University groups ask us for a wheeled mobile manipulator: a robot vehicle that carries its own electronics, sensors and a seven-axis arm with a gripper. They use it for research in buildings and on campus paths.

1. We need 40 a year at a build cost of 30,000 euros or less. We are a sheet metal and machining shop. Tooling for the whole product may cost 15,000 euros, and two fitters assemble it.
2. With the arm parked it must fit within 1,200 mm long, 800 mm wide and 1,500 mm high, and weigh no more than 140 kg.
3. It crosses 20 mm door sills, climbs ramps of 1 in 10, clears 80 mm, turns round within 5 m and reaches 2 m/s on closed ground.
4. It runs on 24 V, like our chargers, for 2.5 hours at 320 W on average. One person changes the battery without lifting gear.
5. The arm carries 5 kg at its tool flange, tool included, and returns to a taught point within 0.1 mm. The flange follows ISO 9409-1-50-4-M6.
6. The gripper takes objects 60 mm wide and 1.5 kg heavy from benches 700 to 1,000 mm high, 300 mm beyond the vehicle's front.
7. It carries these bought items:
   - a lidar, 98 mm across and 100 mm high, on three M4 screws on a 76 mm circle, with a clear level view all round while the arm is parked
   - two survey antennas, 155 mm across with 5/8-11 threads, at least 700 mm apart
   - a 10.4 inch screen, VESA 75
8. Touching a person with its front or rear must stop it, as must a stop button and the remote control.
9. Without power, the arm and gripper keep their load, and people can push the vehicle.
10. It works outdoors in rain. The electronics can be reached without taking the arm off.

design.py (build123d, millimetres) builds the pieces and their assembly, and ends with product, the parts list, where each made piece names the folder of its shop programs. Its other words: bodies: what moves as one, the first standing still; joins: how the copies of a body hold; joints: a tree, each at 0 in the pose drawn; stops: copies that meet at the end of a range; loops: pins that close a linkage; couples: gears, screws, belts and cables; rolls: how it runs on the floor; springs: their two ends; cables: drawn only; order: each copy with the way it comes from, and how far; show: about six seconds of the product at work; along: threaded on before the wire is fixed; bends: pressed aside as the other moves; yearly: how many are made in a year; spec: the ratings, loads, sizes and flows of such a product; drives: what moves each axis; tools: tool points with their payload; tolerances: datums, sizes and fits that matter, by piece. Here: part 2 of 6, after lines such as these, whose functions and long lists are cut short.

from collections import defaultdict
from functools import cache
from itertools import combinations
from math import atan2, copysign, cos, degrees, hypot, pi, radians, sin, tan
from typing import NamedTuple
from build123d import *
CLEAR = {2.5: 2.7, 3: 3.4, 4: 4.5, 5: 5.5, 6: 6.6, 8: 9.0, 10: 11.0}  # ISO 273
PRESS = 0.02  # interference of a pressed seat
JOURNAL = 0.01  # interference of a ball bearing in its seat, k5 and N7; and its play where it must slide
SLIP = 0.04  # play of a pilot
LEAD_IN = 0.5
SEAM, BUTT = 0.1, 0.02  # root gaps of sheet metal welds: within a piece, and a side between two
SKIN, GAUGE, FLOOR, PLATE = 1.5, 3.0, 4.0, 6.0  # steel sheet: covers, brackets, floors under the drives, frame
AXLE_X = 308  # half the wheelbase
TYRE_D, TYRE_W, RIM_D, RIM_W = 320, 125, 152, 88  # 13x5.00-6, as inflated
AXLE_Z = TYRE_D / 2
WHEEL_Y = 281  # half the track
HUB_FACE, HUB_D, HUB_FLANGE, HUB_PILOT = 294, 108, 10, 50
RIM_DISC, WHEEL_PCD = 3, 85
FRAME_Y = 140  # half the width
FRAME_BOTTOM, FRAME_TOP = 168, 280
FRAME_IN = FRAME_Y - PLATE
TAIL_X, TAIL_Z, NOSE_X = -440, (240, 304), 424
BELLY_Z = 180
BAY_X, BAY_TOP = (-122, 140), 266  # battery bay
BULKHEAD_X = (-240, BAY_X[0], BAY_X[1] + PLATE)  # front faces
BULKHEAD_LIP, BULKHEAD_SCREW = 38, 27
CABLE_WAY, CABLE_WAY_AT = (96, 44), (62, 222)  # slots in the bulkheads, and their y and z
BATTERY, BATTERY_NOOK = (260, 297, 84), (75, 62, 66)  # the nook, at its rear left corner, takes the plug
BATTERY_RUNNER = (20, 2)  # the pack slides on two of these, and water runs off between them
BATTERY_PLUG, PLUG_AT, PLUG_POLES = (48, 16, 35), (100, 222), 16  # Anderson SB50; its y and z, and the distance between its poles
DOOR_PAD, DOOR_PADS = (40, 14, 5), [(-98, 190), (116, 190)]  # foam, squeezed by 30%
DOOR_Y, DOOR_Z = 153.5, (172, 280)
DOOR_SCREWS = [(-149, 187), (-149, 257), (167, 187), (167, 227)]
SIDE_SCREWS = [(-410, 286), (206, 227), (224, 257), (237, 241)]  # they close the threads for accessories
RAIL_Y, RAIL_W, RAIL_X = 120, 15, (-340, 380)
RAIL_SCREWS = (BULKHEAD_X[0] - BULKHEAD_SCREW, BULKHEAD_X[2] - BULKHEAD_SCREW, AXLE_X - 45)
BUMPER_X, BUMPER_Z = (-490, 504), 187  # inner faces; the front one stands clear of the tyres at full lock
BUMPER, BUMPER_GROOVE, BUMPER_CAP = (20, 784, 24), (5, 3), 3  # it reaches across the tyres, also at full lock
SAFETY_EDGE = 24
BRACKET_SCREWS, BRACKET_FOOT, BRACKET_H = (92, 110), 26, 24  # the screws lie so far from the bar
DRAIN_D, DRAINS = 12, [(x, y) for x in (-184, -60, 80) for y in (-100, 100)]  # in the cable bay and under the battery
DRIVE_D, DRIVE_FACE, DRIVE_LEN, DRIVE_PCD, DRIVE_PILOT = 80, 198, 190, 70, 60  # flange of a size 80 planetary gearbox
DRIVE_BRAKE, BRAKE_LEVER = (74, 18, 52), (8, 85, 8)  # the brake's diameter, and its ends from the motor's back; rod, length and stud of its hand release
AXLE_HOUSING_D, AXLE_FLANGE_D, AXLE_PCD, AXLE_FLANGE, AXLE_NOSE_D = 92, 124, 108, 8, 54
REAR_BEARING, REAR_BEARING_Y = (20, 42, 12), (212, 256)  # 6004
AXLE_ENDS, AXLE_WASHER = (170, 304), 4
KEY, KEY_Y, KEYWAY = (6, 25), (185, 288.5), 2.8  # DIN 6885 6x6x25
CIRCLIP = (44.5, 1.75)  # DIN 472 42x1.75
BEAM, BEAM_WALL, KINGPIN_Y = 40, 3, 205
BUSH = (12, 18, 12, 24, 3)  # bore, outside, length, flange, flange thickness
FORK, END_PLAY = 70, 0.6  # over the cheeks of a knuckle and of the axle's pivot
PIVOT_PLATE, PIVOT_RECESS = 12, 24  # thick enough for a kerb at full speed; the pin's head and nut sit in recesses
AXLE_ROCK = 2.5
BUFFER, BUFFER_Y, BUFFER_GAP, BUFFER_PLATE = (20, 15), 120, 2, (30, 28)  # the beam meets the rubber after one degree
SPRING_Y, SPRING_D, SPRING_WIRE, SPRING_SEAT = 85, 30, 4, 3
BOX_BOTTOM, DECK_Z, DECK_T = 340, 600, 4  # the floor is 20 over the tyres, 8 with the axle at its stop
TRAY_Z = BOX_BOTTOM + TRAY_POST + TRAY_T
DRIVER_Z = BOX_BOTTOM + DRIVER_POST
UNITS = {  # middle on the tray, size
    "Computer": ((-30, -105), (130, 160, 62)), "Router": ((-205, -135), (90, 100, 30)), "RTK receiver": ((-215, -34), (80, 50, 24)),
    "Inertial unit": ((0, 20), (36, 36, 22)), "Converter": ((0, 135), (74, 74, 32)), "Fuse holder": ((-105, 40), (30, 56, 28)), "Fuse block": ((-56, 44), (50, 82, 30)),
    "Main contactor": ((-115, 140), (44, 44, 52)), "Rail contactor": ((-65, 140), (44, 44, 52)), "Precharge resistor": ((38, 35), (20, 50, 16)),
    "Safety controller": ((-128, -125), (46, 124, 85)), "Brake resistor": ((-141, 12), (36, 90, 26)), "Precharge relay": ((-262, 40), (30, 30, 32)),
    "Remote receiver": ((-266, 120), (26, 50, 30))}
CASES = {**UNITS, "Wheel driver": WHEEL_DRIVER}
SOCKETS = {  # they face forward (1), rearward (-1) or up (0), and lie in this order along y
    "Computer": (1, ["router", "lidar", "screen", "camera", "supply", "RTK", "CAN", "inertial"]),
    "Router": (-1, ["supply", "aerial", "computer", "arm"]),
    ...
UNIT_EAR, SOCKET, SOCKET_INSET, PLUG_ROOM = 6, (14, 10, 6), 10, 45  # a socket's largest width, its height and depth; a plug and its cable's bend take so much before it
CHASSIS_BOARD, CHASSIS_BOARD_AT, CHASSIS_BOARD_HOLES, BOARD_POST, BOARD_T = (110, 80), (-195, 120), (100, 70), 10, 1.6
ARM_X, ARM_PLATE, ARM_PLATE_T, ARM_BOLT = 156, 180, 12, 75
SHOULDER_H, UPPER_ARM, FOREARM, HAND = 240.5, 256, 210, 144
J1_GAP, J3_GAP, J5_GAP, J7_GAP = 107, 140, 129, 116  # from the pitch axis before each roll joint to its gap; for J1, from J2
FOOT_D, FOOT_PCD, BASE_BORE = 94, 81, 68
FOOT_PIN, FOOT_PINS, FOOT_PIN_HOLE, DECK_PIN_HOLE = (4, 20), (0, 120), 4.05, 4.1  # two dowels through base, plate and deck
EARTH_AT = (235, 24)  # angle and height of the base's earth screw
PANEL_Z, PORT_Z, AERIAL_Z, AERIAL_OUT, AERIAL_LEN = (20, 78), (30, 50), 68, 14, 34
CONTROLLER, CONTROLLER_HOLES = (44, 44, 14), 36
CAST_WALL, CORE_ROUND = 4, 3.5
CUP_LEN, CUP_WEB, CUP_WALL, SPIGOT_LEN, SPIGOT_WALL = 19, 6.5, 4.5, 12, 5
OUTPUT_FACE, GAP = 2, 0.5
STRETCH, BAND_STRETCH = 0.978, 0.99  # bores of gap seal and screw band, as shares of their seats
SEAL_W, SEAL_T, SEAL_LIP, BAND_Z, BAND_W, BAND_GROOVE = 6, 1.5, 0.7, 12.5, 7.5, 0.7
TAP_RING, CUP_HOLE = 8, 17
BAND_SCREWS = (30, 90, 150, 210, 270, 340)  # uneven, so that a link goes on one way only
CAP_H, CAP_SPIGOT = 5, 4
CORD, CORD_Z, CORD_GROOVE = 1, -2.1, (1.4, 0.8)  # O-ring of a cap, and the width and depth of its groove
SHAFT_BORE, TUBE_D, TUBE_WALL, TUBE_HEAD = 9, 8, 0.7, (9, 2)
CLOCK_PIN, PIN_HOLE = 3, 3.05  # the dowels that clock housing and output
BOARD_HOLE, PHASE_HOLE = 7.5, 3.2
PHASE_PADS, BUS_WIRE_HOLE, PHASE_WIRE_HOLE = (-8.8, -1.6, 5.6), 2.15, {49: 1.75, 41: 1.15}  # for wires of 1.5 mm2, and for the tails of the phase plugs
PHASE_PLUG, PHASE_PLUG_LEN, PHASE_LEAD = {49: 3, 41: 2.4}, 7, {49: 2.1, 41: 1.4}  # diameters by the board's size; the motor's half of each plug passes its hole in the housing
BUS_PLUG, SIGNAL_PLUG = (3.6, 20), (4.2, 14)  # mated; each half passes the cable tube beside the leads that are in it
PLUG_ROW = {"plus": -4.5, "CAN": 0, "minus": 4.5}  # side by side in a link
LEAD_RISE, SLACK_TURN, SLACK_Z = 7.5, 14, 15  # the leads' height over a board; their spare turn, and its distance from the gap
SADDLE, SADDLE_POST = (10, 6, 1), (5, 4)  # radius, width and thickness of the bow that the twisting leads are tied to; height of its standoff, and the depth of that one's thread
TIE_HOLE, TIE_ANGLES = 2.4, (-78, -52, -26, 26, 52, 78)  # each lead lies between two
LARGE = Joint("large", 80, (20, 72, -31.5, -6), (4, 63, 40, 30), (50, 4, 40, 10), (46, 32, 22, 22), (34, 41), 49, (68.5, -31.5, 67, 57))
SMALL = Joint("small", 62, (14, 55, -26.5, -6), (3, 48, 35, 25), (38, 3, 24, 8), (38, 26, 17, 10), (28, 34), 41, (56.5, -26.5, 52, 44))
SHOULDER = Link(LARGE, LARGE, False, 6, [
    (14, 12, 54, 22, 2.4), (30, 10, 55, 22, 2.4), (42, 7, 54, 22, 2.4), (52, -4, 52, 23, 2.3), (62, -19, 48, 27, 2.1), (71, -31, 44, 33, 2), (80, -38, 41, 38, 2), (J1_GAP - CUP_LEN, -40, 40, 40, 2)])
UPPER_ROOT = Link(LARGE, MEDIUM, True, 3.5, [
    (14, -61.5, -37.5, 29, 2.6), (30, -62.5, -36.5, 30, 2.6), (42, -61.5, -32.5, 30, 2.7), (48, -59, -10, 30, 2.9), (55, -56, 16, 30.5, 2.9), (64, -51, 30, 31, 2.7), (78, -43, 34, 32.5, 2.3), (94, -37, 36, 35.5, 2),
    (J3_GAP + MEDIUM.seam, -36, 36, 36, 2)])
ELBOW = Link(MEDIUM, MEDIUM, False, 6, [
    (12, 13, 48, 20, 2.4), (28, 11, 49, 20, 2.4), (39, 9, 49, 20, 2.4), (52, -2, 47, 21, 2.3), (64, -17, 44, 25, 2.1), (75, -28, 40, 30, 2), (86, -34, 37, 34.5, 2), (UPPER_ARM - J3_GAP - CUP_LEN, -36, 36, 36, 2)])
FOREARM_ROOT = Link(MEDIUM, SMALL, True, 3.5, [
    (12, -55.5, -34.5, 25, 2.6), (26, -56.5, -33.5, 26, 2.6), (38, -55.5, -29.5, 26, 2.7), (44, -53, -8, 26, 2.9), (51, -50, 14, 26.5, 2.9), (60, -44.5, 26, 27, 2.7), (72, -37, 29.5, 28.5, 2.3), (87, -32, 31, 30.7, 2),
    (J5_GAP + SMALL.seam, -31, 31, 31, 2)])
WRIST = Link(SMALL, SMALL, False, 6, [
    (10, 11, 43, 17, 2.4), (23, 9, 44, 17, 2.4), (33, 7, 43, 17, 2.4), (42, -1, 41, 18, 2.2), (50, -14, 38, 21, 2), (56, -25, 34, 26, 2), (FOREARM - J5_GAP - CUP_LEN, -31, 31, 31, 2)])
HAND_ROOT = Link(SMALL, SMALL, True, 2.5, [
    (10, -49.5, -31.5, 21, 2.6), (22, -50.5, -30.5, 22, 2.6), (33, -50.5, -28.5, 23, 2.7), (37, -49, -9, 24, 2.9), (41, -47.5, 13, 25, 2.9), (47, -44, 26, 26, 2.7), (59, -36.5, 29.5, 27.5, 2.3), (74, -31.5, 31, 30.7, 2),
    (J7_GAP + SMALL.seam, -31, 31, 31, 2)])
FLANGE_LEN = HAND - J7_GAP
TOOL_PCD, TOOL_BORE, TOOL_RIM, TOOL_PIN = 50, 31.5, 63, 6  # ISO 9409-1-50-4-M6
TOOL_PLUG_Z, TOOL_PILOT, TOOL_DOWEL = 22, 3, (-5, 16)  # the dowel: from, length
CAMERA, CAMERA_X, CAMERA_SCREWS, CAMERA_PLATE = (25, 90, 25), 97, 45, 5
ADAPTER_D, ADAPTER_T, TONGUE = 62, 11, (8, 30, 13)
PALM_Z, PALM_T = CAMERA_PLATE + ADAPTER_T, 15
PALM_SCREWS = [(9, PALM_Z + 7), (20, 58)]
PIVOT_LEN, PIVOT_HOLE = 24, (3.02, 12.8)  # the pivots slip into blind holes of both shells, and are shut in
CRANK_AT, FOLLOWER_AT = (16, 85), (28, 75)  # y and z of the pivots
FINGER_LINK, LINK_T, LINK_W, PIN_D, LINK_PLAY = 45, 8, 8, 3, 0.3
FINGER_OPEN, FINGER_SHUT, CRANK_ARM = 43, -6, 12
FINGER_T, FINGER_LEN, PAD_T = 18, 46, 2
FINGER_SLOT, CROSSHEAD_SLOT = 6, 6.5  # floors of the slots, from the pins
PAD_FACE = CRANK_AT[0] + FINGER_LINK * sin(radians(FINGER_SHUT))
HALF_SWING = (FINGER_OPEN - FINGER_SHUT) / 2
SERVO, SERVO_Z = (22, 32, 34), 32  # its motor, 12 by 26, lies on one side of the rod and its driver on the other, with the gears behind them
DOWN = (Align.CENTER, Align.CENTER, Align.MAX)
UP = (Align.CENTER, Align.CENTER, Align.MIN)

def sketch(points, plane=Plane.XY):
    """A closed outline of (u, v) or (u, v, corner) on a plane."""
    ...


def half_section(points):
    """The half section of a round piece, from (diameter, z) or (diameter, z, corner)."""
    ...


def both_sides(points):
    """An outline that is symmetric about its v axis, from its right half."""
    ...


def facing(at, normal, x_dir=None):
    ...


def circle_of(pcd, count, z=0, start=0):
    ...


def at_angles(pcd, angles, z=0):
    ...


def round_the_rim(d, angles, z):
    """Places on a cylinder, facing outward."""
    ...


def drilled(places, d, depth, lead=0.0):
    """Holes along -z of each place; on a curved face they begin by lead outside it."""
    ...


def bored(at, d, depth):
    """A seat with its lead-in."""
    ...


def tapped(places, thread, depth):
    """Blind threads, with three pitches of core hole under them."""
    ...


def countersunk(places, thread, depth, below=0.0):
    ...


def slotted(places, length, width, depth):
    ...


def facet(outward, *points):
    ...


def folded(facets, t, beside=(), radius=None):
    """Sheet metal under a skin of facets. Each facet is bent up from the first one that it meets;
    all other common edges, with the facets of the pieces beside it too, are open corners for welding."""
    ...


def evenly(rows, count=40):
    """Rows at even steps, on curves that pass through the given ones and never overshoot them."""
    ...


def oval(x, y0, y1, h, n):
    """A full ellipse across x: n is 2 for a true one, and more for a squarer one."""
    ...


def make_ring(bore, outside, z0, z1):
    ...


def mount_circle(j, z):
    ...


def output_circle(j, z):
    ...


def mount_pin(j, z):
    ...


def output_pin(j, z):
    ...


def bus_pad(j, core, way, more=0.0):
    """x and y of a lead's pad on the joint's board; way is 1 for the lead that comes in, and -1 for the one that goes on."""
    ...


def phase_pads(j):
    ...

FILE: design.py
def make_phase_plug(j):
    """The socket that is soldered into the board, with the pin of the motor's wire in it; z = 0 on the board."""
    d, tail = PHASE_PLUG[j.board], PHASE_WIRE_HOLE[j.board] - 0.1
    with BuildPart() as plug:
        revolve(half_section([(0, -PHASE_PLUG_LEN), (d, -PHASE_PLUG_LEN, -0.3), (d, 0), (tail, 0), (tail, BOARD_T + 0.5), (0, BOARD_T + 0.5)]), Axis.Z)
    return plug.part


def make_lead_saddle(j):
    """Stands on the board's third post. The leads that go on through the tube are tied to its bow, so that no twist reaches their pads."""
    (r, width, t), post, reach = SADDLE, j.brake[1] / 2, TIE_ANGLES[-1]
    with BuildPart() as saddle:
        with BuildSketch() as outline:
            SlotArc(CenterArc((0, 0), r, 270 - reach, 2 * reach, mode=Mode.PRIVATE), width)
            SlotCenterPoint((0, -(post + r) / 2), (0, -post), width)
            fillet(outline.vertices().sort_by_distance((0, -r - width, 0))[:2], 1)
        extrude(amount=t)
        drilled([Pos(0, -post, t)], CLEAR[2.5], t)
        drilled(at_angles(2 * r, [270 + a for a in TIE_ANGLES], t), TIE_HOLE, t)
    return saddle.part


def make_joint_board(j):
    with BuildPart() as board:
        Cylinder(j.board / 2, BOARD_T, align=UP)
        drilled([Pos(0, 0, BOARD_T)], BOARD_HOLE, BOARD_T)
        drilled(circle_of(j.brake[1], 3, BOARD_T, 270), CLEAR[2.5], BOARD_T)
        drilled([Pos(*bus_pad(j, core, way), BOARD_T) for core in ("plus", "minus") for way in (1, -1)], BUS_WIRE_HOLE, BOARD_T)
        drilled([Pos(x, y, BOARD_T) for x, y in phase_pads(j)], PHASE_WIRE_HOLE[j.board], BOARD_T)
    return board.part


def make_gap_seal(j):
    """Stretched onto the housing; its lip wipes the face of the output."""
    seat = j.d - 2 * SEAL_T
    with BuildPart() as seal:
        revolve(half_section([(seat * STRETCH, -SEAL_W), (j.d + 0.6, -SEAL_W), (j.d + 0.6, 0), (j.d - 0.8, SEAL_LIP), (j.d - 2, SEAL_LIP), (seat, 0), (seat * STRETCH, 0)]), Axis.Z)
    return seal.part


def make_screw_band(j):
    return make_ring((j.d - 2 * BAND_GROOVE) * BAND_STRETCH, j.d + 0.6, BAND_Z - BAND_W / 2 + 0.1, BAND_Z + BAND_W / 2 - 0.1)


def output_rim(j):
    """The pilot on the reducer's boss, and the outside as far as the end of the band's groove."""
    floor = j.d - 2 * BAND_GROOVE
    return [(CUP_HOLE, CUP_WEB, -0.5), (CUP_HOLE, OUTPUT_FACE), (j.output[0], OUTPUT_FACE), (j.output[0], GAP, -0.3), (j.d, GAP, -0.3),
            (j.d, BAND_Z - BAND_W / 2), (floor, BAND_Z - BAND_W / 2), (floor, BAND_Z + BAND_W / 2), (j.d, BAND_Z + BAND_W / 2)]


def make_cable_bush():
    """Keeps the leads off the mouth of their tube, and leaves them free to twist."""
    bore = TUBE_D - 2 * TUBE_WALL
    with BuildPart() as bush:
        revolve(half_section([(bore, OUTPUT_FACE), (CUP_HOLE + 0.4, OUTPUT_FACE, -0.5), (CUP_HOLE + 0.4, CUP_WEB), (bore, CUP_WEB, 2.5)]), Axis.Z)
    return bush.part


def band_screws(j, below=0.0):
    return round_the_rim(j.d - 2 * (BAND_GROOVE + below), BAND_SCREWS, BAND_Z)


def make_output_cup(j):
    """Carries the next link on a roll joint."""
    bore = j.d - 2 * CUP_WALL
    with BuildPart() as cup:
        revolve(half_section([*output_rim(j), (j.d, CUP_LEN, -0.3), (bore, CUP_LEN, -0.5), (bore, CUP_WEB)]), Axis.Z)
        drilled(output_circle(j, CUP_WEB), CLEAR[j.output[1]], CUP_WEB)
        drilled([output_pin(j, CUP_WEB)], PIN_HOLE, CUP_WEB)
        countersunk(band_screws(j), 3, CUP_WALL, 0.25)
    return cup.part


def tool_circle(z):
    return circle_of(TOOL_PCD, 4, z, 45)


def tool_pin(z):
    return Pos(TOOL_PCD / 2, 0, z)


def make_diamond_pin():
    """Pressed into the adapter. Its head slips into the flange, and is relieved toward the pilot, so it only clocks the tool."""
    free, length, head = CAMERA_PLATE - TOOL_DOWEL[0], TOOL_DOWEL[1], TOOL_PIN - SLIP
    with BuildPart() as pin:
        revolve(half_section([(0, 0), (head, 0, -LEAD_IN), (head, free), (TOOL_PIN, free), (TOOL_PIN, length, -0.3), (0, length)]), Axis.Z)
        for s in (-1, 1):
            extrude(sketch([(s * 0.8, -3.5), (s * 2.4, 0), (s * 0.8, 3.5), (s * 4, 3.5), (s * 4, -3.5)]), free, dir=(0, 0, 1), mode=Mode.SUBTRACT)
    return pin.part


def make_tool_flange():
    j = SMALL
    with BuildPart() as flange:
        revolve(half_section([*output_rim(j)[:-1], (TOOL_RIM, BAND_Z + BAND_W / 2), (TOOL_RIM, FLANGE_LEN, -0.5), (TOOL_BORE, FLANGE_LEN, -0.5), (TOOL_BORE, CUP_WEB)]), Axis.Z)
        drilled(output_circle(j, CUP_WEB), CLEAR[j.output[1]], CUP_WEB)
        drilled([output_pin(j, CUP_WEB)], PIN_HOLE, CUP_WEB)
        tapped(tool_circle(FLANGE_LEN), 6, 12)
        drilled([tool_pin(FLANGE_LEN)], TOOL_PIN, 6)
        drilled(round_the_rim(TOOL_RIM, [180], TOOL_PLUG_Z), 8, (TOOL_RIM - TOOL_BORE) / 2 + 2, 1)
    return flange.part


def make_joint_cap(j):
    """z = 0 on the barrel's end. A blade under its chamfered rim prises it off."""
    _, _, outside, bore = j.barrel
    spigot, floor, half = bore - SLIP, bore - 2 * CORD_GROOVE[1], CORD_GROOVE[0] / 2
    with BuildPart() as cap:
        revolve(half_section([(0, CAP_H), (0.45 * outside, CAP_H, 60), (outside, 2.4, 2), (outside, 0, -0.6), (spigot, 0), (spigot, CORD_Z + half), (floor, CORD_Z + half), (floor, CORD_Z - half),
                              (spigot, CORD_Z - half), (spigot, -CAP_SPIGOT, -0.5), (bore - 4, -CAP_SPIGOT), (bore - 4, 2), (0, 2)]), Axis.Z)
    return cap.part


def make_cap_seal(j):
    with BuildPart() as ring:
        with Locations((0, 0, CORD_Z)):
            Torus((j.barrel[3] - CORD_GROOVE[1]) / 2, CORD / 2)
    return ring.part


# ================================================================ cast links
def about_y(points):
    """A half section of (diameter, y) about the pitch axis."""
    return sketch([(-p[0] / 2, *p[1:]) for p in points], Plane.XY)


def about_x(points):
    """A half section of (diameter, x) about the roll axis."""
    return sketch([(p[1], p[0] / 2, *p[2:]) for p in points], Plane.XZ)


def barrel_ends(k):
    """y of the face toward the joint, y of the face under the cap, and the way from the first to the second."""
    half, gap, _, _ = k.pitch.barrel
    return (gap - GAP, -half, -1) if k.ear else (gap - k.pitch.seam, half, 1)


def collar_bore(k):
    return k.roll.can if k.ear else k.roll.d - 2 * (CUP_WALL + SPIGOT_WALL)


def collar_face(k):
    return k.end + (0 if k.ear else SPIGOT_LEN)


def collar_depth(k):
    return 0.5 + (TAP_RING if k.ear else SPIGOT_LEN + SPIGOT_WALL)


@cache
def link_skin(k_name):
    k = LINKS[k_name]
    face, tip, way = barrel_ends(k)
    with BuildPart() as skin:
        revolve(about_y([(0, face), (k.pitch.d, face), (k.pitch.d, tip - way * 9, 14), (k.pitch.barrel[2] + 1, tip), (0, tip)]), Axis.Y)
        loft([oval(*row) for row in evenly(k.rows)])
        fillet([edge for edge in skin.faces().filter_by(GeomType.BSPLINE).edges() if edge.bounding_box().max.X < k.pitch.d / 2 + 1], k.blend)
    return skin.part


@cache
def link_room(k_name):
    """The cored hollow, between the rings that are machined."""
    k = LINKS[k_name]
    face, tip, way = barrel_ends(k)
    inside, ring = k.pitch.d - 2 * CAST_WALL, face + way * TAP_RING
    last = k.end - (TAP_RING if k.ear else SPIGOT_WALL)
    rows = evenly(k.rows, 300)
    within = lambda x, i, side: side * min(side * r[i] - (CAST_WALL ** 2 - (r[0] - x) ** 2) ** 0.5 for r in rows if abs(r[0] - x) < CAST_WALL)
    stations = [k.pitch.d / 2 - 13] + [r[0] + (3 if n < 4 else 1) for n, r in enumerate(k.rows[2:-1]) if r[0] < last - 8] + [last - CORE_ROUND * sin(radians(70))]
    hollow = [(x, within(x, 1, -1), within(x, 2, 1), within(x, 3, 1) - 1.5 * (k.ear and 0 < n < 4), min(rows, key=lambda r: abs(r[0] - x))[4]) for n, x in enumerate(stations)]
    x, y0, y1, h, n = hollow[-1]
    hollow += [(x + CORE_ROUND * sin(a), y0 + less, y1 - less, h - less, n) for a in map(radians, (35, 70)) for less in [CORE_ROUND * (1 - cos(a))]]
    if k.ear:
        x, y0, _, h, n = hollow[0]
        hollow[0] = (x, y0 + 1, ring - 2, h - 3, n)
    with BuildPart() as room:
        revolve(about_y([(0, ring), (inside, ring, 1.5), (inside, tip - way * 10.5, 8), (k.pitch.barrel[3], tip - way * CAP_SPIGOT), (0, tip - way * CAP_SPIGOT)]), Axis.Y)
        loft([oval(*row) for row in evenly(hollow)])
    return room.part


def joint_face(k):
    face, _, way = barrel_ends(k)
    return facing((0, face, 0), (0, -way, 0), (0, 0, 1))


def barrel_holes(k):
    return [joint_face(k) * at for at in (output_circle if k.ear else mount_circle)(k.pitch, 0)]


def collar_end(k):
    return facing((k.end, 0, 0), (1, 0, 0), (0, 0, -1))


def collar_holes(k):
    if k.ear:
        return [collar_end(k) * at for at in mount_circle(k.roll, 0)]
    return [facing((k.end + CUP_LEN, 0, 0), (-1, 0, 0), (0, 0, 1)) * at for at in band_screws(k.roll, CUP_WALL - BAND_GROOVE)]


def bus_run(k):
    """The leads' way through a link: from the axis of one joint round a spare turn, through their plugs, and up to the next joint's board."""
    j, turn = k.pitch, SLACK_TURN
    if k.ear:
        x, y = k.end - k.roll.seam + k.roll.board_z - BOARD_T - LEAD_RISE, j.barrel[1] - SLACK_Z
        return [(0, y, 0), (0, y, turn), (-turn, y, turn), (-turn, y, -turn), (x - turn, y, -8), (x, y + turn, -8)]
    x, y, rim = k.end + CUP_LEN - SLACK_Z, j.barrel[1] - j.board_z + BOARD_T, j.board / 2 + 3
    return [(x, 0, 0), (x, turn, 0), (x, turn, turn), (x, -turn, turn), (x, -turn, -6), (rim, y - 6, 0), (rim, y + LEAD_RISE, 0)]


def plug_on(run, core, row=(0, 0, 1)):
    """The place of a lead's plug on the last long stretch of a run; the three lie side by side along row."""
    start, end = map(Vector, run[-3:-1])
    way = (end - start).normalized()
    return facing(start + way * BUS_PLUG[1], way, way.cross(Vector(row)).cross(way)) * Pos(PLUG_ROW[core], 0, 0)


def make_link(k_name):
    k = LINKS[k_name]
    _, tip, way = barrel_ends(k)
    j, cap_bore = k.pitch, k.pitch.barrel[3]
    with BuildPart() as link:
        add(link_skin(k_name))
        if not k.ear:
            spigot = k.roll.d - 2 * CUP_WALL - SLIP
            revolve(about_x([(0, k.end), (spigot, k.end), (spigot, k.end + SPIGOT_LEN, -LEAD_IN), (0, k.end + SPIGOT_LEN)]), Axis.X)
        add(link_room(k_name), mode=Mode.SUBTRACT)
        bored(facing((collar_face(k), 0, 0), (1, 0, 0)), collar_bore(k), collar_depth(k))
        bored(facing((0, tip, 0), (0, way, 0)), cap_bore, CAP_SPIGOT + 1)
        if k.ear:
            bored(joint_face(k), j.output[0], OUTPUT_FACE - GAP)
            drilled([joint_face(k)], CUP_HOLE, TAP_RING + 1)
            drilled([joint_face(k) * Pos(0, 0, GAP - CUP_WEB)], cap_bore - 2, 3)  # seat of the screw heads
            drilled(barrel_holes(k), CLEAR[j.output[1]], TAP_RING)
            drilled([joint_face(k) * output_pin(j, 0)], PIN_HOLE, TAP_RING)
            drilled(collar_holes(k), k.roll.mount[0], TAP_RING + 3)
            drilled([collar_end(k) * mount_pin(k.roll, 0)], PIN_HOLE, 6)
        else:
            bored(joint_face(k), j.can, TAP_RING + 1)
            drilled(barrel_holes(k), j.mount[0], TAP_RING + 3)
            drilled([joint_face(k) * mount_pin(j, 0)], PIN_HOLE, 6)
            drilled(collar_holes(k), 3, SPIGOT_WALL + 1, 1)
    return link.part


LINKS = {"shoulder": SHOULDER, "upper arm": UPPER_ROOT, "elbow": ELBOW, "forearm": FOREARM_ROOT, "wrist": WRIST, "hand": HAND_ROOT}

# ================================================================ arm base
BASE_H = SHOULDER_H - J1_GAP + LARGE.seam
PANEL_FACE = -LARGE.d / 2 - 6
# The first joint's leads lie coiled over the controller, so that their plugs reach out of the base while that joint is lifted off
BASE_RUN = [(-8, 8, 32), (20, 18, 32), (20, -19, 33), (-19, -19, 35), (-19, 19, 38), (24, 13, 41), (16, 0, 43)]
# Both poles of the bus come straight from the power socket, two pins each; the controller has only a branch, with the stop wire
BUS_FEED = {"plus": (3, 2), "minus": (3, -2)}  # across and up from the socket's middle


def arm_bolts(z):
    return [Pos(a * ARM_BOLT, b * ARM_BOLT, z) for a in (-1, 1) for b in (-1, 1)]


def controller_posts(z):
    return [Pos(s * CONTROLLER_HOLES / 2, s * CONTROLLER_HOLES / 2, z) for s in (-1, 1)]


def foot_pins(z):
    return at_angles(FOOT_PCD, FOOT_PINS, z)


def earth_screw():
    return round_the_rim(LARGE.d, EARTH_AT[:1], EARTH_AT[1])


def port_places(x, heights):
    return [facing((x, 0, z), (-1, 0, 0), (0, -1, 0)) for z in heights]


def make_arm_plate():
    with BuildPart() as plate:
        with BuildSketch():
            RectangleRounded(ARM_PLATE, ARM_PLATE, 6)
        extrude(amount=ARM_PLATE_T)
        drilled(arm_bolts(ARM_PLATE_T), CLEAR[6], ARM_PLATE_T)
        countersunk([at * Rot(180, 0, 0) for at in circle_of(FOOT_PCD, 6, 0, 30)], 6, ARM_PLATE_T, 0.3)
        drilled(controller_posts(ARM_PLATE_T), 4, ARM_PLATE_T)
        drilled(foot_pins(ARM_PLATE_T), FOOT_PIN[0] - PRESS, ARM_PLATE_T)
    return plate.part


def make_arm_base():
    j = LARGE
    with BuildPart() as base:
        revolve(half_section([(BASE_BORE, 0, -0.5), (FOOT_D, 0, -0.5), (FOOT_D, 10, 3), (j.d, PANEL_Z[0] - 1.5, 4), (j.d, BASE_H, -0.6), (j.can, BASE_H, -0.5), (j.can, BASE_H - TAP_RING), (BASE_BORE, BASE_H - TAP_RING)]), Axis.Z)
        drilled(mount_circle(j, BASE_H), j.mount[0], TAP_RING)
        drilled([mount_pin(j, BASE_H)], PIN_HOLE, 6)
        drilled(foot_pins(6), FOOT_PIN_HOLE, 6)
        drilled(earth_screw(), 4, 7, 1)
        tapped([at * Rot(180, 0, 0) for at in circle_of(FOOT_PCD, 6, 0, 30)], 6, 10)
        drilled(port_places(-j.d / 2, PORT_Z), 12, 8, 1)
        drilled(port_places(-j.d / 2, [AERIAL_Z]), 8, 7, 1)
    return base.part


def make_port_panel():
    """Saddle on the base that carries the sockets for power and network."""
    with BuildPart() as panel:
        extrude(sketch([(-17, PANEL_Z[0], 4), (17, PANEL_Z[0], 4), (17, PANEL_Z[1], 4), (-17, PANEL_Z[1], 4)], Plane.YZ.offset(PANEL_FACE)), 12, dir=(1, 0, 0))
        Cylinder(LARGE.d / 2, BASE_H, align=UP, mode=Mode.SUBTRACT)
        drilled(port_places(PANEL_FACE, PORT_Z), 12.5, 12)
        drilled(port_places(PANEL_FACE, [AERIAL_Z]), 8.5, 12)
    return panel.part


def make_arm_plug():
    """z = 0 on the panel. M12 socket and cable plug are one piece"""
    with BuildPart() as plug:
        revolve(half_section([(0, -13), (12, -13), (12, 0), (16, 0), (16, 3), (13, 3), (13, 7), (15, 7), (15, 19, -1), (12, 19), (12, 34), (8, 44), (0, 44)]), Axis.Z)
    return plug.part


def make_arm_controller():
    with BuildPart() as module:
        Box(CONTROLLER[0], CONTROLLER[1], 4, align=UP)
        Box(CONTROLLER[0] - 18, CONTROLLER[1] - 4, CONTROLLER[2], align=UP)
        drilled(controller_posts(4), CLEAR[4], 4)
    return module.part


# ================================================================ gripper and wrist camera; z = 0 on the tool flange, the fingers open along y
def across(x, points):
    """Places at (y, z), facing +x."""
    return [facing((x, y, z), (1, 0, 0), (0, 1, 0)) for y, z in points]


def camera_screws(z):
    return [Pos(CAMERA_X, s * CAMERA_SCREWS / 2, z) * Rot(180, 0, 0) for s in (-1, 1)]


def make_camera_bracket():
    r, tip = SMALL.d / 2, CAMERA_X + 11
    with BuildPart() as bracket:
        extrude(sketch([(-r, -r, r - 0.5), (24, -r, 20), (45, -16, 10), (70, -16, 10), (84, -r, 6), (tip, -r, 6), (tip, r, 6), (84, r, 6), (70, 16, 10), (45, 16, 10), (24, r, 20), (-r, r, r - 0.5)]), CAMERA_PLATE, dir=(0, 0, 1))
        drilled(tool_circle(CAMERA_PLATE), CLEAR[6], CAMERA_PLATE)
        drilled([Pos(0, 0, CAMERA_PLATE)], TOOL_BORE + 0.3, CAMERA_PLATE)
        drilled([tool_pin(CAMERA_PLATE)], TOOL_PIN + 0.2, CAMERA_PLATE)
        drilled(camera_screws(0), CLEAR[3], CAMERA_PLATE)
    return bracket.part


def make_camera():
    with BuildPart() as camera:
        with BuildSketch(Plane.XY.offset(CAMERA_PLATE)):
            with Locations((CAMERA_X, 0)):
                RectangleRounded(CAMERA[0], CAMERA[1], 11)
        extrude(amount=CAMERA[2])
        fillet(camera.faces().sort_by(Axis.Z)[-1].edges(), 2)
        drilled([Pos(CAMERA_X, y, CAMERA_PLATE + CAMERA[2]) for y in (-32, -17, 4, 32)], 9, 1)  # lenses and projector
        drilled(camera_screws(CAMERA_PLATE), 3, 4)
    return camera.part


def make_tool_plug():
    """In the flange's side; z = 0 on the flange, x along the tool. Socket and angled plug are one piece"""
    with BuildPart() as plug:
        revolve(half_section([(0, -8), (8, -8), (8, 0), (11, 0), (11, 4), (19, 6), (19, 14, -1), (14, 14), (14, 28), (0, 28)]), Axis.Z)
        with Locations((4, 0, 29)):
            Cylinder(8, 44, rotation=(0, 90, 0))
    return plug.part


# The tool's leads: from the last joint's tube round a spare turn to their plug, and on from it to the socket in the flange's side
TOOL_RUN = [(x, y, z - FLANGE_LEN) for x, y, z in (
    (0, 0, SLACK_Z), (-9, 0, SLACK_Z), (-9, 9, SLACK_Z), (11.5, 9, SLACK_Z + 1), (11.5, -8, SLACK_Z + 3), (-11.5, -8, SLACK_Z + 3), (-11.5, 1, TOOL_PLUG_Z), (8 - TOOL_RIM / 2, 0, TOOL_PLUG_Z))]
TOOL_LEAD_PLUG = facing((0, *TOOL_RUN[4][1:]), (-1, 0, 0))


def make_gripper_adapter():
    with BuildPart() as adapter:
        revolve(half_section([(0, -TOOL_PILOT), (TOOL_BORE - SLIP, -TOOL_PILOT, -0.5), (TOOL_BORE - SLIP, CAMERA_PLATE), (ADAPTER_D, CAMERA_PLATE), (ADAPTER_D, PALM_Z), (0, PALM_Z)]), Axis.Z)
        with BuildSketch(Plane.XY.offset(PALM_Z)):
            RectangleRounded(TONGUE[0], TONGUE[1], 3.5)
        extrude(amount=TONGUE[2])
        chamfer(adapter.faces().sort_by(Axis.Z)[-1].edges(), LEAD_IN)
        drilled(tool_circle(PALM_Z), CLEAR[6], ADAPTER_T)
        drilled(tool_circle(PALM_Z), 10.4, 6.5)
        drilled([tool_pin(CAMERA_PLATE) * Rot(180, 0, 0)], TOOL_PIN - PRESS, sum(TOOL_DOWEL) - CAMERA_PLATE + 0.5)  # blind, so the pin is shut in
        drilled(across(TONGUE[0] / 2, [(s * PALM_SCREWS[0][0], PALM_SCREWS[0][1]) for s in (-1, 1)]), CLEAR[3], TONGUE[0])
    return adapter.part


def palm_pivots():
    return [(s * y, z) for y, z in (CRANK_AT, FOLLOWER_AT) for s in (-1, 1)]


def make_gripper_shell():
    """Half of the palm; the other half is the same piece turned round."""
    gap, front = (LINK_T + LINK_PLAY) / 2, CRANK_AT[1] + 7
    half_w, servo_end = SERVO[1] / 2 + 0.1, SERVO_Z + SERVO[2] + 0.1
    with BuildPart() as shell:
        extrude(sketch(both_sides([(26, PALM_Z, 2), (26, 58, 6), (35, 69, 4), (35, 80, 4), (21, front, 4)]), Plane.YZ), PALM_T, dir=(1, 0, 0))
        pockets = [(both_sides([(40, 68), (40, 100)]), gap),
                   (both_sides([(TONGUE[1] / 2 + 0.2, 10), (TONGUE[1] / 2 + 0.2, PALM_Z + TONGUE[2] + 1, 2)]), TONGUE[0] / 2 - PRESS),
                   (both_sides([(half_w, SERVO_Z - 0.1, 2), (half_w, servo_end, 2)]), SERVO[0] / 2 + 0.1),
                   (both_sides([(8.3, SERVO_Z), (8.3, 100)]), FINGER_T / 2 + 0.1),
                   ([(10, 36), (30, 36), (30, 41), (10, 41)], 4.5)]  # links; the adapter's tongue, which the screws nip; servo; crosshead; cable
        for outline, depth in pockets:
            extrude(sketch(outline, Plane.YZ), depth, dir=(1, 0, 0), mode=Mode.SUBTRACT)
        for at in across(gap, palm_pivots()):
            bored(at * Rot(180, 0, 0), PIVOT_HOLE[0], PIVOT_HOLE[1] - gap)
        drilled(across(PALM_T, PALM_SCREWS), CLEAR[3], PALM_T)
        drilled(across(PALM_T, PALM_SCREWS), 6, 3.5)
        drilled(across(PALM_T, [(-y, z) for y, z in PALM_SCREWS]), 3, PALM_T)
    return shell.part


def make_finger_crank():
    """Bell crank about its pivot, with its long arm along y; the crosshead's pin runs in the fork."""
    fork = Rot(0, 0, 180 + FINGER_OPEN - HALF_SWING)
    with BuildPart() as crank:
        with BuildSketch() as outline:
            SlotCenterPoint((0, FINGER_LINK / 2), (0, 0), LINK_W)
            with Locations(fork * Pos(7.5, 0)):
                Rectangle(15, LINK_W - 0.4)
            fillet(outline.vertices().sort_by_distance(fork * Pos(4, -4) * Vertex(0, 0, 0))[0], 2.5)
            with Locations(fork * Pos(CRANK_ARM + 4 - PIN_D / 2, 0)):
                SlotOverall(9, PIN_D + 0.06, mode=Mode.SUBTRACT)
        extrude(amount=LINK_T)
        drilled([Pos(0, y, LINK_T) for y in (0, FINGER_LINK)], PIN_D + 0.05, LINK_T)
    return crank.part


def make_finger_link():
    with BuildPart() as link:
        with BuildSketch():
            SlotCenterPoint((0, FINGER_LINK / 2), (0, 0), LINK_W)
        extrude(amount=LINK_T)
        drilled([Pos(0, y, LINK_T) for y in (0, FINGER_LINK)], PIN_D + 0.05, LINK_T)
    return link.part


FINGER_PINS = [(0, 0), (FOLLOWER_AT[0] - CRANK_AT[0], FOLLOWER_AT[1] - CRANK_AT[1])]
CROSSHEAD_PINS = [(s * (CRANK_AT[0] - CRANK_ARM), 0) for s in (-1, 1)]


def make_finger():
    """About the crank's outer pin."""
    face, (y, z) = PAD_T - PAD_FACE, FINGER_PINS[1]
    with BuildPart() as finger:
        extrude(sketch([(-5, -3, 3), (y - 2, z - 5, 3), (y + 5, z - 5, 4), (y + 5, z + 6, 4), (6, 14, 6), (face + 7, 24, 6), (face + 6, FINGER_LEN, 2), (face, FINGER_LEN), (face, 14, 3), (-5, 6, 4)], Plane.YZ), FINGER_T / 2, both=True)
        with Locations((0, 0, FINGER_SLOT)):
            Box(LINK_T + LINK_PLAY, 60, 30, align=DOWN, mode=Mode.SUBTRACT)
        drilled(across(FINGER_T / 2, FINGER_PINS), PIN_D - PRESS, FINGER_T)
    return finger.part


def make_finger_pad():
    with BuildPart() as pad:
        with BuildSketch():
            RectangleRounded(FINGER_T - 1, 28, 2)
        extrude(amount=PAD_T)
    return pad.part


def make_crosshead():
    """About its two pins."""
    with BuildPart() as head:
        extrude(sketch(both_sides([(8, -12, 1), (8, 4, 3)]), Plane.YZ), FINGER_T / 2 - 0.1, both=True)
        with Locations((0, 0, -CROSSHEAD_SLOT)):
            Box(LINK_T + LINK_PLAY, 20, 20, align=UP, mode=Mode.SUBTRACT)
        drilled(across(FINGER_T / 2, CROSSHEAD_PINS), PIN_D - PRESS, FINGER_T)
        drilled([Pos(0, 0, -CROSSHEAD_SLOT)], 4, 6)
    return head.part


def make_servo_case():
    with BuildPart() as case:
        extrude(sketch(both_sides([(SERVO[1] / 2, SERVO_Z, 2), (SERVO[1] / 2, SERVO_Z + SERVO[2], 2)]), Plane.YZ), SERVO[0] / 2, both=True)
        drilled([Pos(0, 0, SERVO_Z + SERVO[2])], 6.1, 22)
    return case.part


def make_servo_rod():
    """z = 0 on the crosshead."""
    with BuildPart() as rod:
        revolve(half_section([(0, -22), (6, -22), (6, 0), (4, 0), (4, 5), (0, 5)]), Axis.Z)
    return rod.part


# ================================================================ chassis frame, welded
def on_side(points, y=FRAME_Y):
    """Places at (x, z) on a side, facing outward."""
    return [facing((x, y, z), (0, copysign(1, y), 0), (1, 0, 0)) for x, z in points]


def bracket_screws(end):
    return [(BUMPER_X[end > 0] - end * back, BUMPER_Z) for back in BRACKET_SCREWS]


def axle_screws():
    return [(-AXLE_X + AXLE_PCD / 2 * cos(radians(a)), AXLE_Z + AXLE_PCD / 2 * sin(radians(a))) for a in range(45, 360, 90)]


ARCH_Z = AXLE_Z + BEAM / 2 / cos(radians(AXLE_ROCK)) + FRAME_Y * tan(radians(AXLE_ROCK))


def make_frame_side():
    arch, lobe = BEAM / 2 + 2, AXLE_FLANGE_D / 2 + 3
    with BuildPart() as side:
        extrude(sketch([
            (TAIL_X, TAIL_Z[1], 14), (TAIL_X, TAIL_Z[0], 6), (-414, 215, 10), (-414, FRAME_BOTTOM, 6), (-AXLE_X - lobe, FRAME_BOTTOM, 6), (-AXLE_X - lobe, AXLE_Z - lobe, lobe - 1),
            (-AXLE_X + lobe, AXLE_Z - lobe, lobe - 1), (-AXLE_X + lobe, FRAME_BOTTOM, 6), (AXLE_X - arch, FRAME_BOTTOM, 3), (AXLE_X - arch, ARCH_Z, 2), (AXLE_X + arch, ARCH_Z, 2),
            (AXLE_X + arch, FRAME_BOTTOM, 3), (NOSE_X, FRAME_BOTTOM, 6), (NOSE_X, 245, 10), (NOSE_X - 35, FRAME_TOP, 10), (-118, FRAME_TOP, 3), (-140, TAIL_Z[1], 6)], Plane.XZ), PLATE, dir=(0, 1, 0))
        extrude(sketch([(BAY_X[0], BELLY_Z), (BAY_X[1], BELLY_Z), (BAY_X[1], BAY_TOP, 0.5), (BAY_X[0], BAY_TOP, 0.5)], Plane.XZ), PLATE, dir=(0, 1, 0), mode=Mode.SUBTRACT)
        drilled(on_side([(-AXLE_X, AXLE_Z)], PLATE), AXLE_HOUSING_D + 0.4, PLATE)
        drilled(on_side(axle_screws() + bracket_screws(-1) + bracket_screws(1), PLATE), 6, PLATE)
        drilled(on_side(DOOR_SCREWS + SIDE_SCREWS, PLATE), 5, PLATE)
    return side.part


def cable_way(side):
    return facing((0, side * CABLE_WAY_AT[0], CABLE_WAY_AT[1]), (1, 0, 0), (0, 1, 0))


def make_edge_trim():
    """Lines a cable way; z = 0 on the bulkhead's face."""
    with BuildPart() as trim:
        for more, amount in ((6, 1.5), (0, -PLATE)):
            with BuildSketch():
                SlotOverall(CABLE_WAY[0] + more, CABLE_WAY[1] + more)
                SlotOverall(CABLE_WAY[0] - 4, CABLE_WAY[1] - 4, mode=Mode.SUBTRACT)
            extrude(amount=amount)
    return trim.part


def make_bulkhead():
    """x = 0 on its front face; the lip carries the rails."""
    w = FRAME_IN - SEAM
    with BuildPart() as bulkhead:
        add(folded([facet((1, 0, 0), (0, -w, BELLY_Z), (0, w, BELLY_Z), (0, w, FRAME_TOP), (0, -w, FRAME_TOP)),
                    facet((0, 0, 1), (0, -w, FRAME_TOP), (0, w, FRAME_TOP), (-BULKHEAD_LIP, w, FRAME_TOP), (-BULKHEAD_LIP, -w, FRAME_TOP))], PLATE))
        slotted([cable_way(s) for s in (-1, 1)], *CABLE_WAY, PLATE)
        drilled([Pos(-BULKHEAD_SCREW, s * RAIL_Y, FRAME_TOP) for s in (-1, 1)], 6, PLATE)
    return bulkhead.part


def make_belly_plate():
    x0, x1, w = BULKHEAD_X[0] - PLATE - 6, BULKHEAD_X[2], FRAME_IN - SEAM
    with BuildPart() as belly:
        extrude(sketch([(x0, -w), (x1, -w), (x1, w), (x0, w)], Plane.XY.offset(BELLY_Z)), FLOOR, dir=(0, 0, -1))
        drilled([Pos(x, y, BELLY_Z) for x, y in DRAINS], DRAIN_D, FLOOR)
    return belly.part

def make_tail_plate():
    with BuildPart() as tail:
        with Locations((0, 0, TAIL_Z[0] + 2)):
            Box(GAUGE, 2 * (FRAME_IN - SEAM), TAIL_Z[1] - TAIL_Z[0] - 8, align=UP)
    return tail.part


def make_pivot_plate():
    w, top = FRAME_IN - SEAM, FRAME_TOP - PLATE
    with BuildPart() as plate:
        extrude(sketch(both_sides([(14, AXLE_Z - 15, 12), (45, 232, 20), (w, 245), (w, top)]), Plane.YZ), PIVOT_PLATE, dir=(1, 0, 0))
        drilled([facing((PIVOT_PLATE, 0, AXLE_Z), (1, 0, 0))], BUSH[0] + 0.2, PIVOT_PLATE)
        drilled([facing((PIVOT_PLATE, 0, AXLE_Z), (1, 0, 0))], PIVOT_RECESS, PIVOT_PLATE - PLATE)
    return plate.part


def make_spring_deck():
    with BuildPart() as deck:
        with Locations((RAIL_SCREWS[2] - 10, 0, FRAME_TOP)):
            Box(AXLE_X + FORK / 2 + 17 - RAIL_SCREWS[2], 2 * (FRAME_IN - SEAM), PLATE, align=(Align.MIN, Align.CENTER, Align.MAX))
        drilled([Pos(AXLE_X, s * SPRING_Y, FRAME_TOP) for s in (-1, 1)], 8.2, PLATE)
        drilled([Pos(RAIL_SCREWS[2], s * RAIL_Y, FRAME_TOP) for s in (-1, 1)], 6, PLATE)
    return deck.part


def make_buffer_plate():
    """About its thread; z = 0 on its underside, and its edge toward +y is welded to the frame's side."""
    (length, width), edge = BUFFER_PLATE, FRAME_IN - SEAM - BUFFER_Y
    with BuildPart() as plate:
        extrude(sketch(both_sides([(length / 2, edge - width, 8), (length / 2, edge)])), PLATE, dir=(0, 0, 1))
        drilled([Pos(0, 0, PLATE)], 6, PLATE)
    return plate.part


def make_buffer():
    d, h = BUFFER
    return make_panel_part([(0, -h), (d, -h, 3), (d, 0), (6, 0), (6, 10, -0.6), (0, 10)])


def make_rail():
    with BuildPart() as rail:
        with Locations((sum(RAIL_X) / 2, 0, FRAME_TOP)):
            Box(RAIL_X[1] - RAIL_X[0], RAIL_W, BOX_BOTTOM - FRAME_TOP, align=UP)
        drilled([Pos(x, 0, BOX_BOTTOM) for x in RAIL_SCREWS], CLEAR[6] + 0.4, BOX_BOTTOM - FRAME_TOP)
    return rail.part


def make_battery_door(side):
    (low, high), foot = DOOR_Z, FRAME_Y + SKIN
    x0, x1 = BAY_X[0] - 2, BAY_X[1] + 2
    strip = lambda xa, ya, xb, yb, top: facet((0, side, 0), (xa, side * ya, low), (xb, side * yb, low), (xb, side * yb, top), (xa, side * ya, top))
    step = DOOR_Y - foot
    with BuildPart() as door:
        add(folded([facet((0, side, 0), *[(x, side * DOOR_Y, z) for x, z in ((x0, low), (x1, low), (x1, high), (x0 + 42, high), (x0 + 12, high - 14), (x0, high - 14))]),
                    strip(x0 - step, foot, x0, DOOR_Y, high - 14), strip(x1, DOOR_Y, x1 + step, foot, high),
                    strip(x0 - 36, foot, x0 - step, foot, high - 14), strip(x1 + step, foot, x1 + 36, foot, high)], SKIN))
        drilled(on_side(DOOR_SCREWS, side * foot), CLEAR[5] + 0.5, SKIN)
    return door.part


def make_bumper_bracket():
    """x = 0 on the bar, y = 0 on the frame's side."""
    h, back = BRACKET_H / 2, -BRACKET_SCREWS[1] - 9
    with BuildPart() as bracket:
        add(folded([facet((0, 1, 0), (back, PLATE, -h, 4), (0, PLATE, -h), (0, PLATE, h), (back, PLATE, h, 4)),
                    facet((1, 0, 0), (0, PLATE, -h), (0, -BRACKET_FOOT - 10, -h, 4), (0, -BRACKET_FOOT - 10, h, 4), (0, PLATE, h))], PLATE))
        drilled(on_side([(-x, 0) for x in BRACKET_SCREWS], PLATE), CLEAR[6], PLATE)
        drilled([facing((0, -BRACKET_FOOT, 0), (1, 0, 0))], CLEAR[6] + 0.4, PLATE)
    return bracket.part


def make_bumper_bar():
    with BuildPart() as bar:
        Box(*BUMPER, align=(Align.MIN, Align.CENTER, Align.CENTER))
        with Locations((BUMPER[0] / 2, 0, BUMPER[2] / 2)):
            Box(BUMPER_GROOVE[0], BUMPER[1], BUMPER_GROOVE[1], align=DOWN, mode=Mode.SUBTRACT)
        drilled([facing((0, s * (FRAME_Y - BRACKET_FOOT), 0), (-1, 0, 0)) for s in (-1, 1)], 6, BUMPER[0])
    return bar.part


def make_safety_edge():
    x, h = BUMPER[0], BUMPER[2] / 2
    with BuildPart() as edge:
        extrude(sketch([(x, -h), (x + SAFETY_EDGE, -h, h - 0.5), (x + SAFETY_EDGE, h, h - 0.5), (x, h)], Plane.XZ), BUMPER[1] / 2, both=True)
    return edge.part


def make_bumper_cap():
    """Closes the ends of bar and safety edge; about the middle of its thickness."""
    tip, h = BUMPER[0] + SAFETY_EDGE, BUMPER[2] / 2
    with BuildPart() as cap:
        extrude(sketch([(0, -h, 1), (tip, -h, h - 0.5), (tip, h, h - 0.5), (0, h, 1)], Plane.XZ), BUMPER_CAP / 2, both=True)
    return cap.part


def make_door_pad():
    with BuildPart() as pad:
        with BuildSketch():
            RectangleRounded(*DOOR_PAD[:2], 2)
        extrude(amount=DOOR_PAD[2])
    return pad.part


SOCKET_X = BATTERY_NOOK[0] - BATTERY[0] / 2


def make_battery_plug():
    with BuildPart() as plug:
        with Locations((SOCKET_X, PLUG_AT[0], PLUG_AT[1] - BELLY_Z)):
            Box(*BATTERY_PLUG, align=(Align.MAX, Align.CENTER, Align.CENTER))
        fillet(plug.edges().filter_by(Axis.X), 2)
    return plug.part


def make_battery():
    with BuildPart() as pack:
        Box(*BATTERY, align=UP)
        fillet(pack.edges().filter_by(Axis.Y), 3)
        Box(BATTERY[0] - 2 * BATTERY_RUNNER[0], BATTERY[1], BATTERY_RUNNER[1], align=UP, mode=Mode.SUBTRACT)
        with Locations((SOCKET_X, BATTERY[1] / 2, BATTERY[2])):
            Box(*BATTERY_NOOK, align=Align.MAX, mode=Mode.SUBTRACT)
        slotted([facing((0, s * BATTERY[1] / 2, 45), (0, s, 0), (1, 0, 0)) for s in (-1, 1)], 100, 24, 18)  # grips
    return pack.part


def unit_ears(name):
    length, width, _ = CASES[name][1]
    corners = [(-1, -1), (1, 1)] + [(-1, 1), (1, -1)] * (name in ("Computer", "Wheel driver"))
    return [(a * (length / 2 - 9), b * (width / 2 + UNIT_EAR)) for a, b in corners]


def unit_frame(name):
    return Pos(*CASES[name][0], TRAY_Z if name in UNITS else DRIVER_Z)


def unit_screws(name, z):
    return [unit_frame(name) * Pos(x, y, z) for x, y in unit_ears(name)]


def unit_sockets(name):
    """Each socket's place on its unit, facing outward: one row on a side, or two on the top."""
    (length, width, height), (side, names) = CASES[name][1], SOCKETS.get(name, (0, []))
    count = len(names) if side else (len(names) + 1) // 2
    along = lambda k: (k % count + 0.5) * width / count - width / 2
    return {socket: facing((side * length / 2, along(k), 0.4 * height), (side, 0, 0), (0, 1, 0)) if side
            else facing(((2 * (k // count) - 1) * (length / 2 - SOCKET_INSET), along(k), height), (0, 0, 1), (0, 1, 0)) for k, socket in enumerate(names)}


def make_unit(name, fins=0):
    """A bought case that stands on z = 0, with screw ears on its ends along y."""
    (length, width, height), sockets = CASES[name][1], list(unit_sockets(name).values())
    finned = length - (4 * SOCKET_INSET if sockets and not SOCKETS[name][0] else 6)
    with BuildPart() as case:
        with BuildSketch():
            RectangleRounded(length, width, 3)
        extrude(amount=height)
        Box(length - 6, width + 4 * UNIT_EAR, 2, align=UP)
        drilled([Pos(x, y, 2) for x, y in unit_ears(name)], CLEAR[4], 2)
        if fins:
            with Locations((0, 0, height)), GridLocations(finned / fins, 0, fins, 1):
                Box(finned / fins / 2, width, height / 5, align=DOWN, mode=Mode.SUBTRACT)
        if sockets:
            pitch = (sockets[1].position - sockets[0].position).length
            with Locations(*sockets):
                Box(min(SOCKET[0], pitch - 6), *SOCKET[1:], align=DOWN, mode=Mode.SUBTRACT)
    return case.part


# ================================================================ wheels and axles; z runs outward from the vehicle's middle
def make_tyre():
    r, w, bead = TYRE_D, TYRE_W / 2, RIM_W / 2
    outer = [(RIM_D, bead), (RIM_D + 18, bead), (RIM_D + 24, w - 8, 6), (0.76 * r, w + 1, 70), (r - 9, w - 5, 22)]
    inner = [(RIM_D, bead - 8), (RIM_D + 28, bead - 6), (0.76 * r, w - 7), (r - 36, w - 16)]
    section = [(d, WHEEL_Y + z, *c) for d, z, *c in outer + [(r + 2.35, 0, 260)] + [(d, -z, *c) for d, z, *c in outer[::-1] + inner] + [(r - 22, 0)] + inner[::-1]]
    with BuildPart() as tyre:
        revolve(half_section(section), Axis.Z)
        for s in (-1, 1):
            with Locations(*[at * Rot(0, -s * 48, 0) * Rot(s * 14, 0, 0) for at in circle_of(r - 21, 40, WHEEL_Y + s * (w - 11), 1)]):
                Box(9, 4, 30, mode=Mode.SUBTRACT)  # shoulder grooves
            with Locations(*[at * Rot(0, -s * 5, 0) * Rot(s * 38, 0, 0) for at in circle_of(r, 16, WHEEL_Y + s * 17, 5 + 5.6 * s)]):
                Box(9, 5, 40, mode=Mode.SUBTRACT)  # crown grooves
    return tyre.part


def wheel_bolts(z):
    return circle_of(WHEEL_PCD, 3, z)


def make_rim():
    out, back, face, well = WHEEL_Y + RIM_W / 2, WHEEL_Y - RIM_W / 2, HUB_FACE + RIM_DISC, RIM_D - 5
    with BuildPart() as rim:
        revolve(half_section([
            (HUB_PILOT + 0.3, HUB_FACE), (120, HUB_FACE, 4), (132, face + 6), (well, face + 6), (well, back - 2.5, 3), (RIM_D + 17, back - 2.5, 1), (RIM_D + 17, back, 1), (RIM_D, back), (RIM_D, out),
            (RIM_D + 17, out, 1), (RIM_D + 17, out + 2.5, 1), (well, out + 2.5, 3), (well, face + 9, 3), (130, face + 9, 3), (118, face, 3), (HUB_PILOT + 0.3, face)]), Axis.Z)
        drilled(wheel_bolts(face), CLEAR[8], RIM_DISC)
        with Locations(Rot(0, 0, 60) * Pos(68, 0, face + 8) * Rot(0, -20, 0)):
            Cylinder(3.5, 22, align=UP)  # valve
    return rim.part


def keyseat(z, depth):
    """A seat for a parallel key in the axle's +x side."""
    slotted([facing((REAR_BEARING[0] / 2 + 1, 0, z), (1, 0, 0), (0, 0, 1))], KEY[1], KEY[0], depth + 1)


def keyway(z0, z1, reach=REAR_BEARING[0] / 2 + KEYWAY, key=KEY):
    with Locations((0, 0, z0)):
        Box(reach, key[0] + 0.03, z1 - z0, align=(Align.MIN, Align.CENTER, Align.MIN), mode=Mode.SUBTRACT)


def make_key():
    with BuildPart() as key:
        with BuildSketch(Plane(origin=(REAR_BEARING[0] / 2 - 3.5, 0, 0), x_dir=(0, 0, 1), z_dir=(1, 0, 0))):
            SlotOverall(KEY[1], KEY[0])
        extrude(amount=KEY[0])
    return key.part


REAR_SEAT = (REAR_BEARING_Y[0], REAR_BEARING_Y[1] + REAR_BEARING[2])


def make_rear_axle():
    d, (start, end) = REAR_BEARING[0], AXLE_ENDS
    inner, outer = REAR_BEARING_Y[0] + REAR_BEARING[2], REAR_BEARING_Y[1]
    with BuildPart() as axle:
        revolve(half_section([(0, start), (d - SLIP, start, -0.6), (d - SLIP, REAR_SEAT[0] - 2), (d + JOURNAL, REAR_SEAT[0] - 1), (d + JOURNAL, inner), (25, inner), (25, outer), (d + JOURNAL, outer),
                              (d + JOURNAL, REAR_SEAT[1]), (d - SLIP, REAR_SEAT[1] + 1), (d - SLIP, end, -0.6), (0, end)]), Axis.Z)
        tapped([Pos(0, 0, end)], 8, 18)
        for z in KEY_Y:
            keyseat(z, 3.5)
    return axle.part


def make_axle_housing():
    flange, floor, drum, bore = FRAME_Y + AXLE_FLANGE, DRIVE_FACE + 8, DRIVE_D + 2, REAR_BEARING[1] - JOURNAL
    clip = REAR_SEAT[1] + CIRCLIP[1] + 0.1
    with BuildPart() as housing:
        revolve(half_section([
            (drum, FRAME_IN, -0.5), (AXLE_HOUSING_D, FRAME_IN, -0.8), (AXLE_HOUSING_D, FRAME_Y), (AXLE_FLANGE_D, FRAME_Y, -0.5), (AXLE_FLANGE_D, flange, -0.5), (AXLE_HOUSING_D, flange, 2), (AXLE_HOUSING_D, floor, -2),
            (AXLE_NOSE_D, floor, 2), (AXLE_NOSE_D, clip + 4, -1), (bore, clip + 4, -0.8), (bore, clip), (CIRCLIP[0], clip), (CIRCLIP[0], REAR_SEAT[1]), (bore, REAR_SEAT[1]), (bore, REAR_SEAT[0]),
            (37, REAR_SEAT[0]), (37, DRIVE_FACE + 3), (DRIVE_PILOT, DRIVE_FACE + 3), (DRIVE_PILOT, DRIVE_FACE, -0.5), (drum, DRIVE_FACE)]), Axis.Z)
        drilled(circle_of(AXLE_PCD, 4, flange, 45), CLEAR[6], AXLE_FLANGE)
        drilled(circle_of(DRIVE_PCD, 4, floor), CLEAR[6], 8)
    return housing.part


def make_circlip():
    with BuildPart() as clip:
        add(make_ring(35.5, CIRCLIP[0], 0, CIRCLIP[1]))
        with Locations((20, 0, 0)):
            Box(10, 9, 5, mode=Mode.SUBTRACT)
    return clip.part


def brake_lever_place():
    """On the rear of a wheel motor's brake."""
    d, start, end = DRIVE_BRAKE
    return facing((-d / 2, 0, DRIVE_FACE - DRIVE_LEN + (start + end) / 2), (-1, 0, 0))


def make_drive_case():
    """Encoder, brake, motor and gearbox, from the inside outward."""
    back, (brake, start, end) = DRIVE_FACE - DRIVE_LEN, DRIVE_BRAKE
    with BuildPart() as case:
        revolve(half_section([(0, back), (60, back, -2), (60, back + start), (brake, back + start), (brake, back + end), (DRIVE_D, back + end), (DRIVE_D, back + 120), (72, back + 120), (72, back + 126), (DRIVE_D, back + 126),
                              (DRIVE_D, DRIVE_FACE, -1), (DRIVE_PILOT - SLIP, DRIVE_FACE), (DRIVE_PILOT - SLIP, DRIVE_FACE + 2.5), (32.2, DRIVE_FACE + 2.5), (32.2, AXLE_ENDS[0] - 4.1), (0, AXLE_ENDS[0] - 4.1)]), Axis.Z)
        drilled(circle_of(DRIVE_PCD, 4, DRIVE_FACE), 6, 10)
        drilled([brake_lever_place()], 6, BRAKE_LEVER[2] + 2)
    return case.part
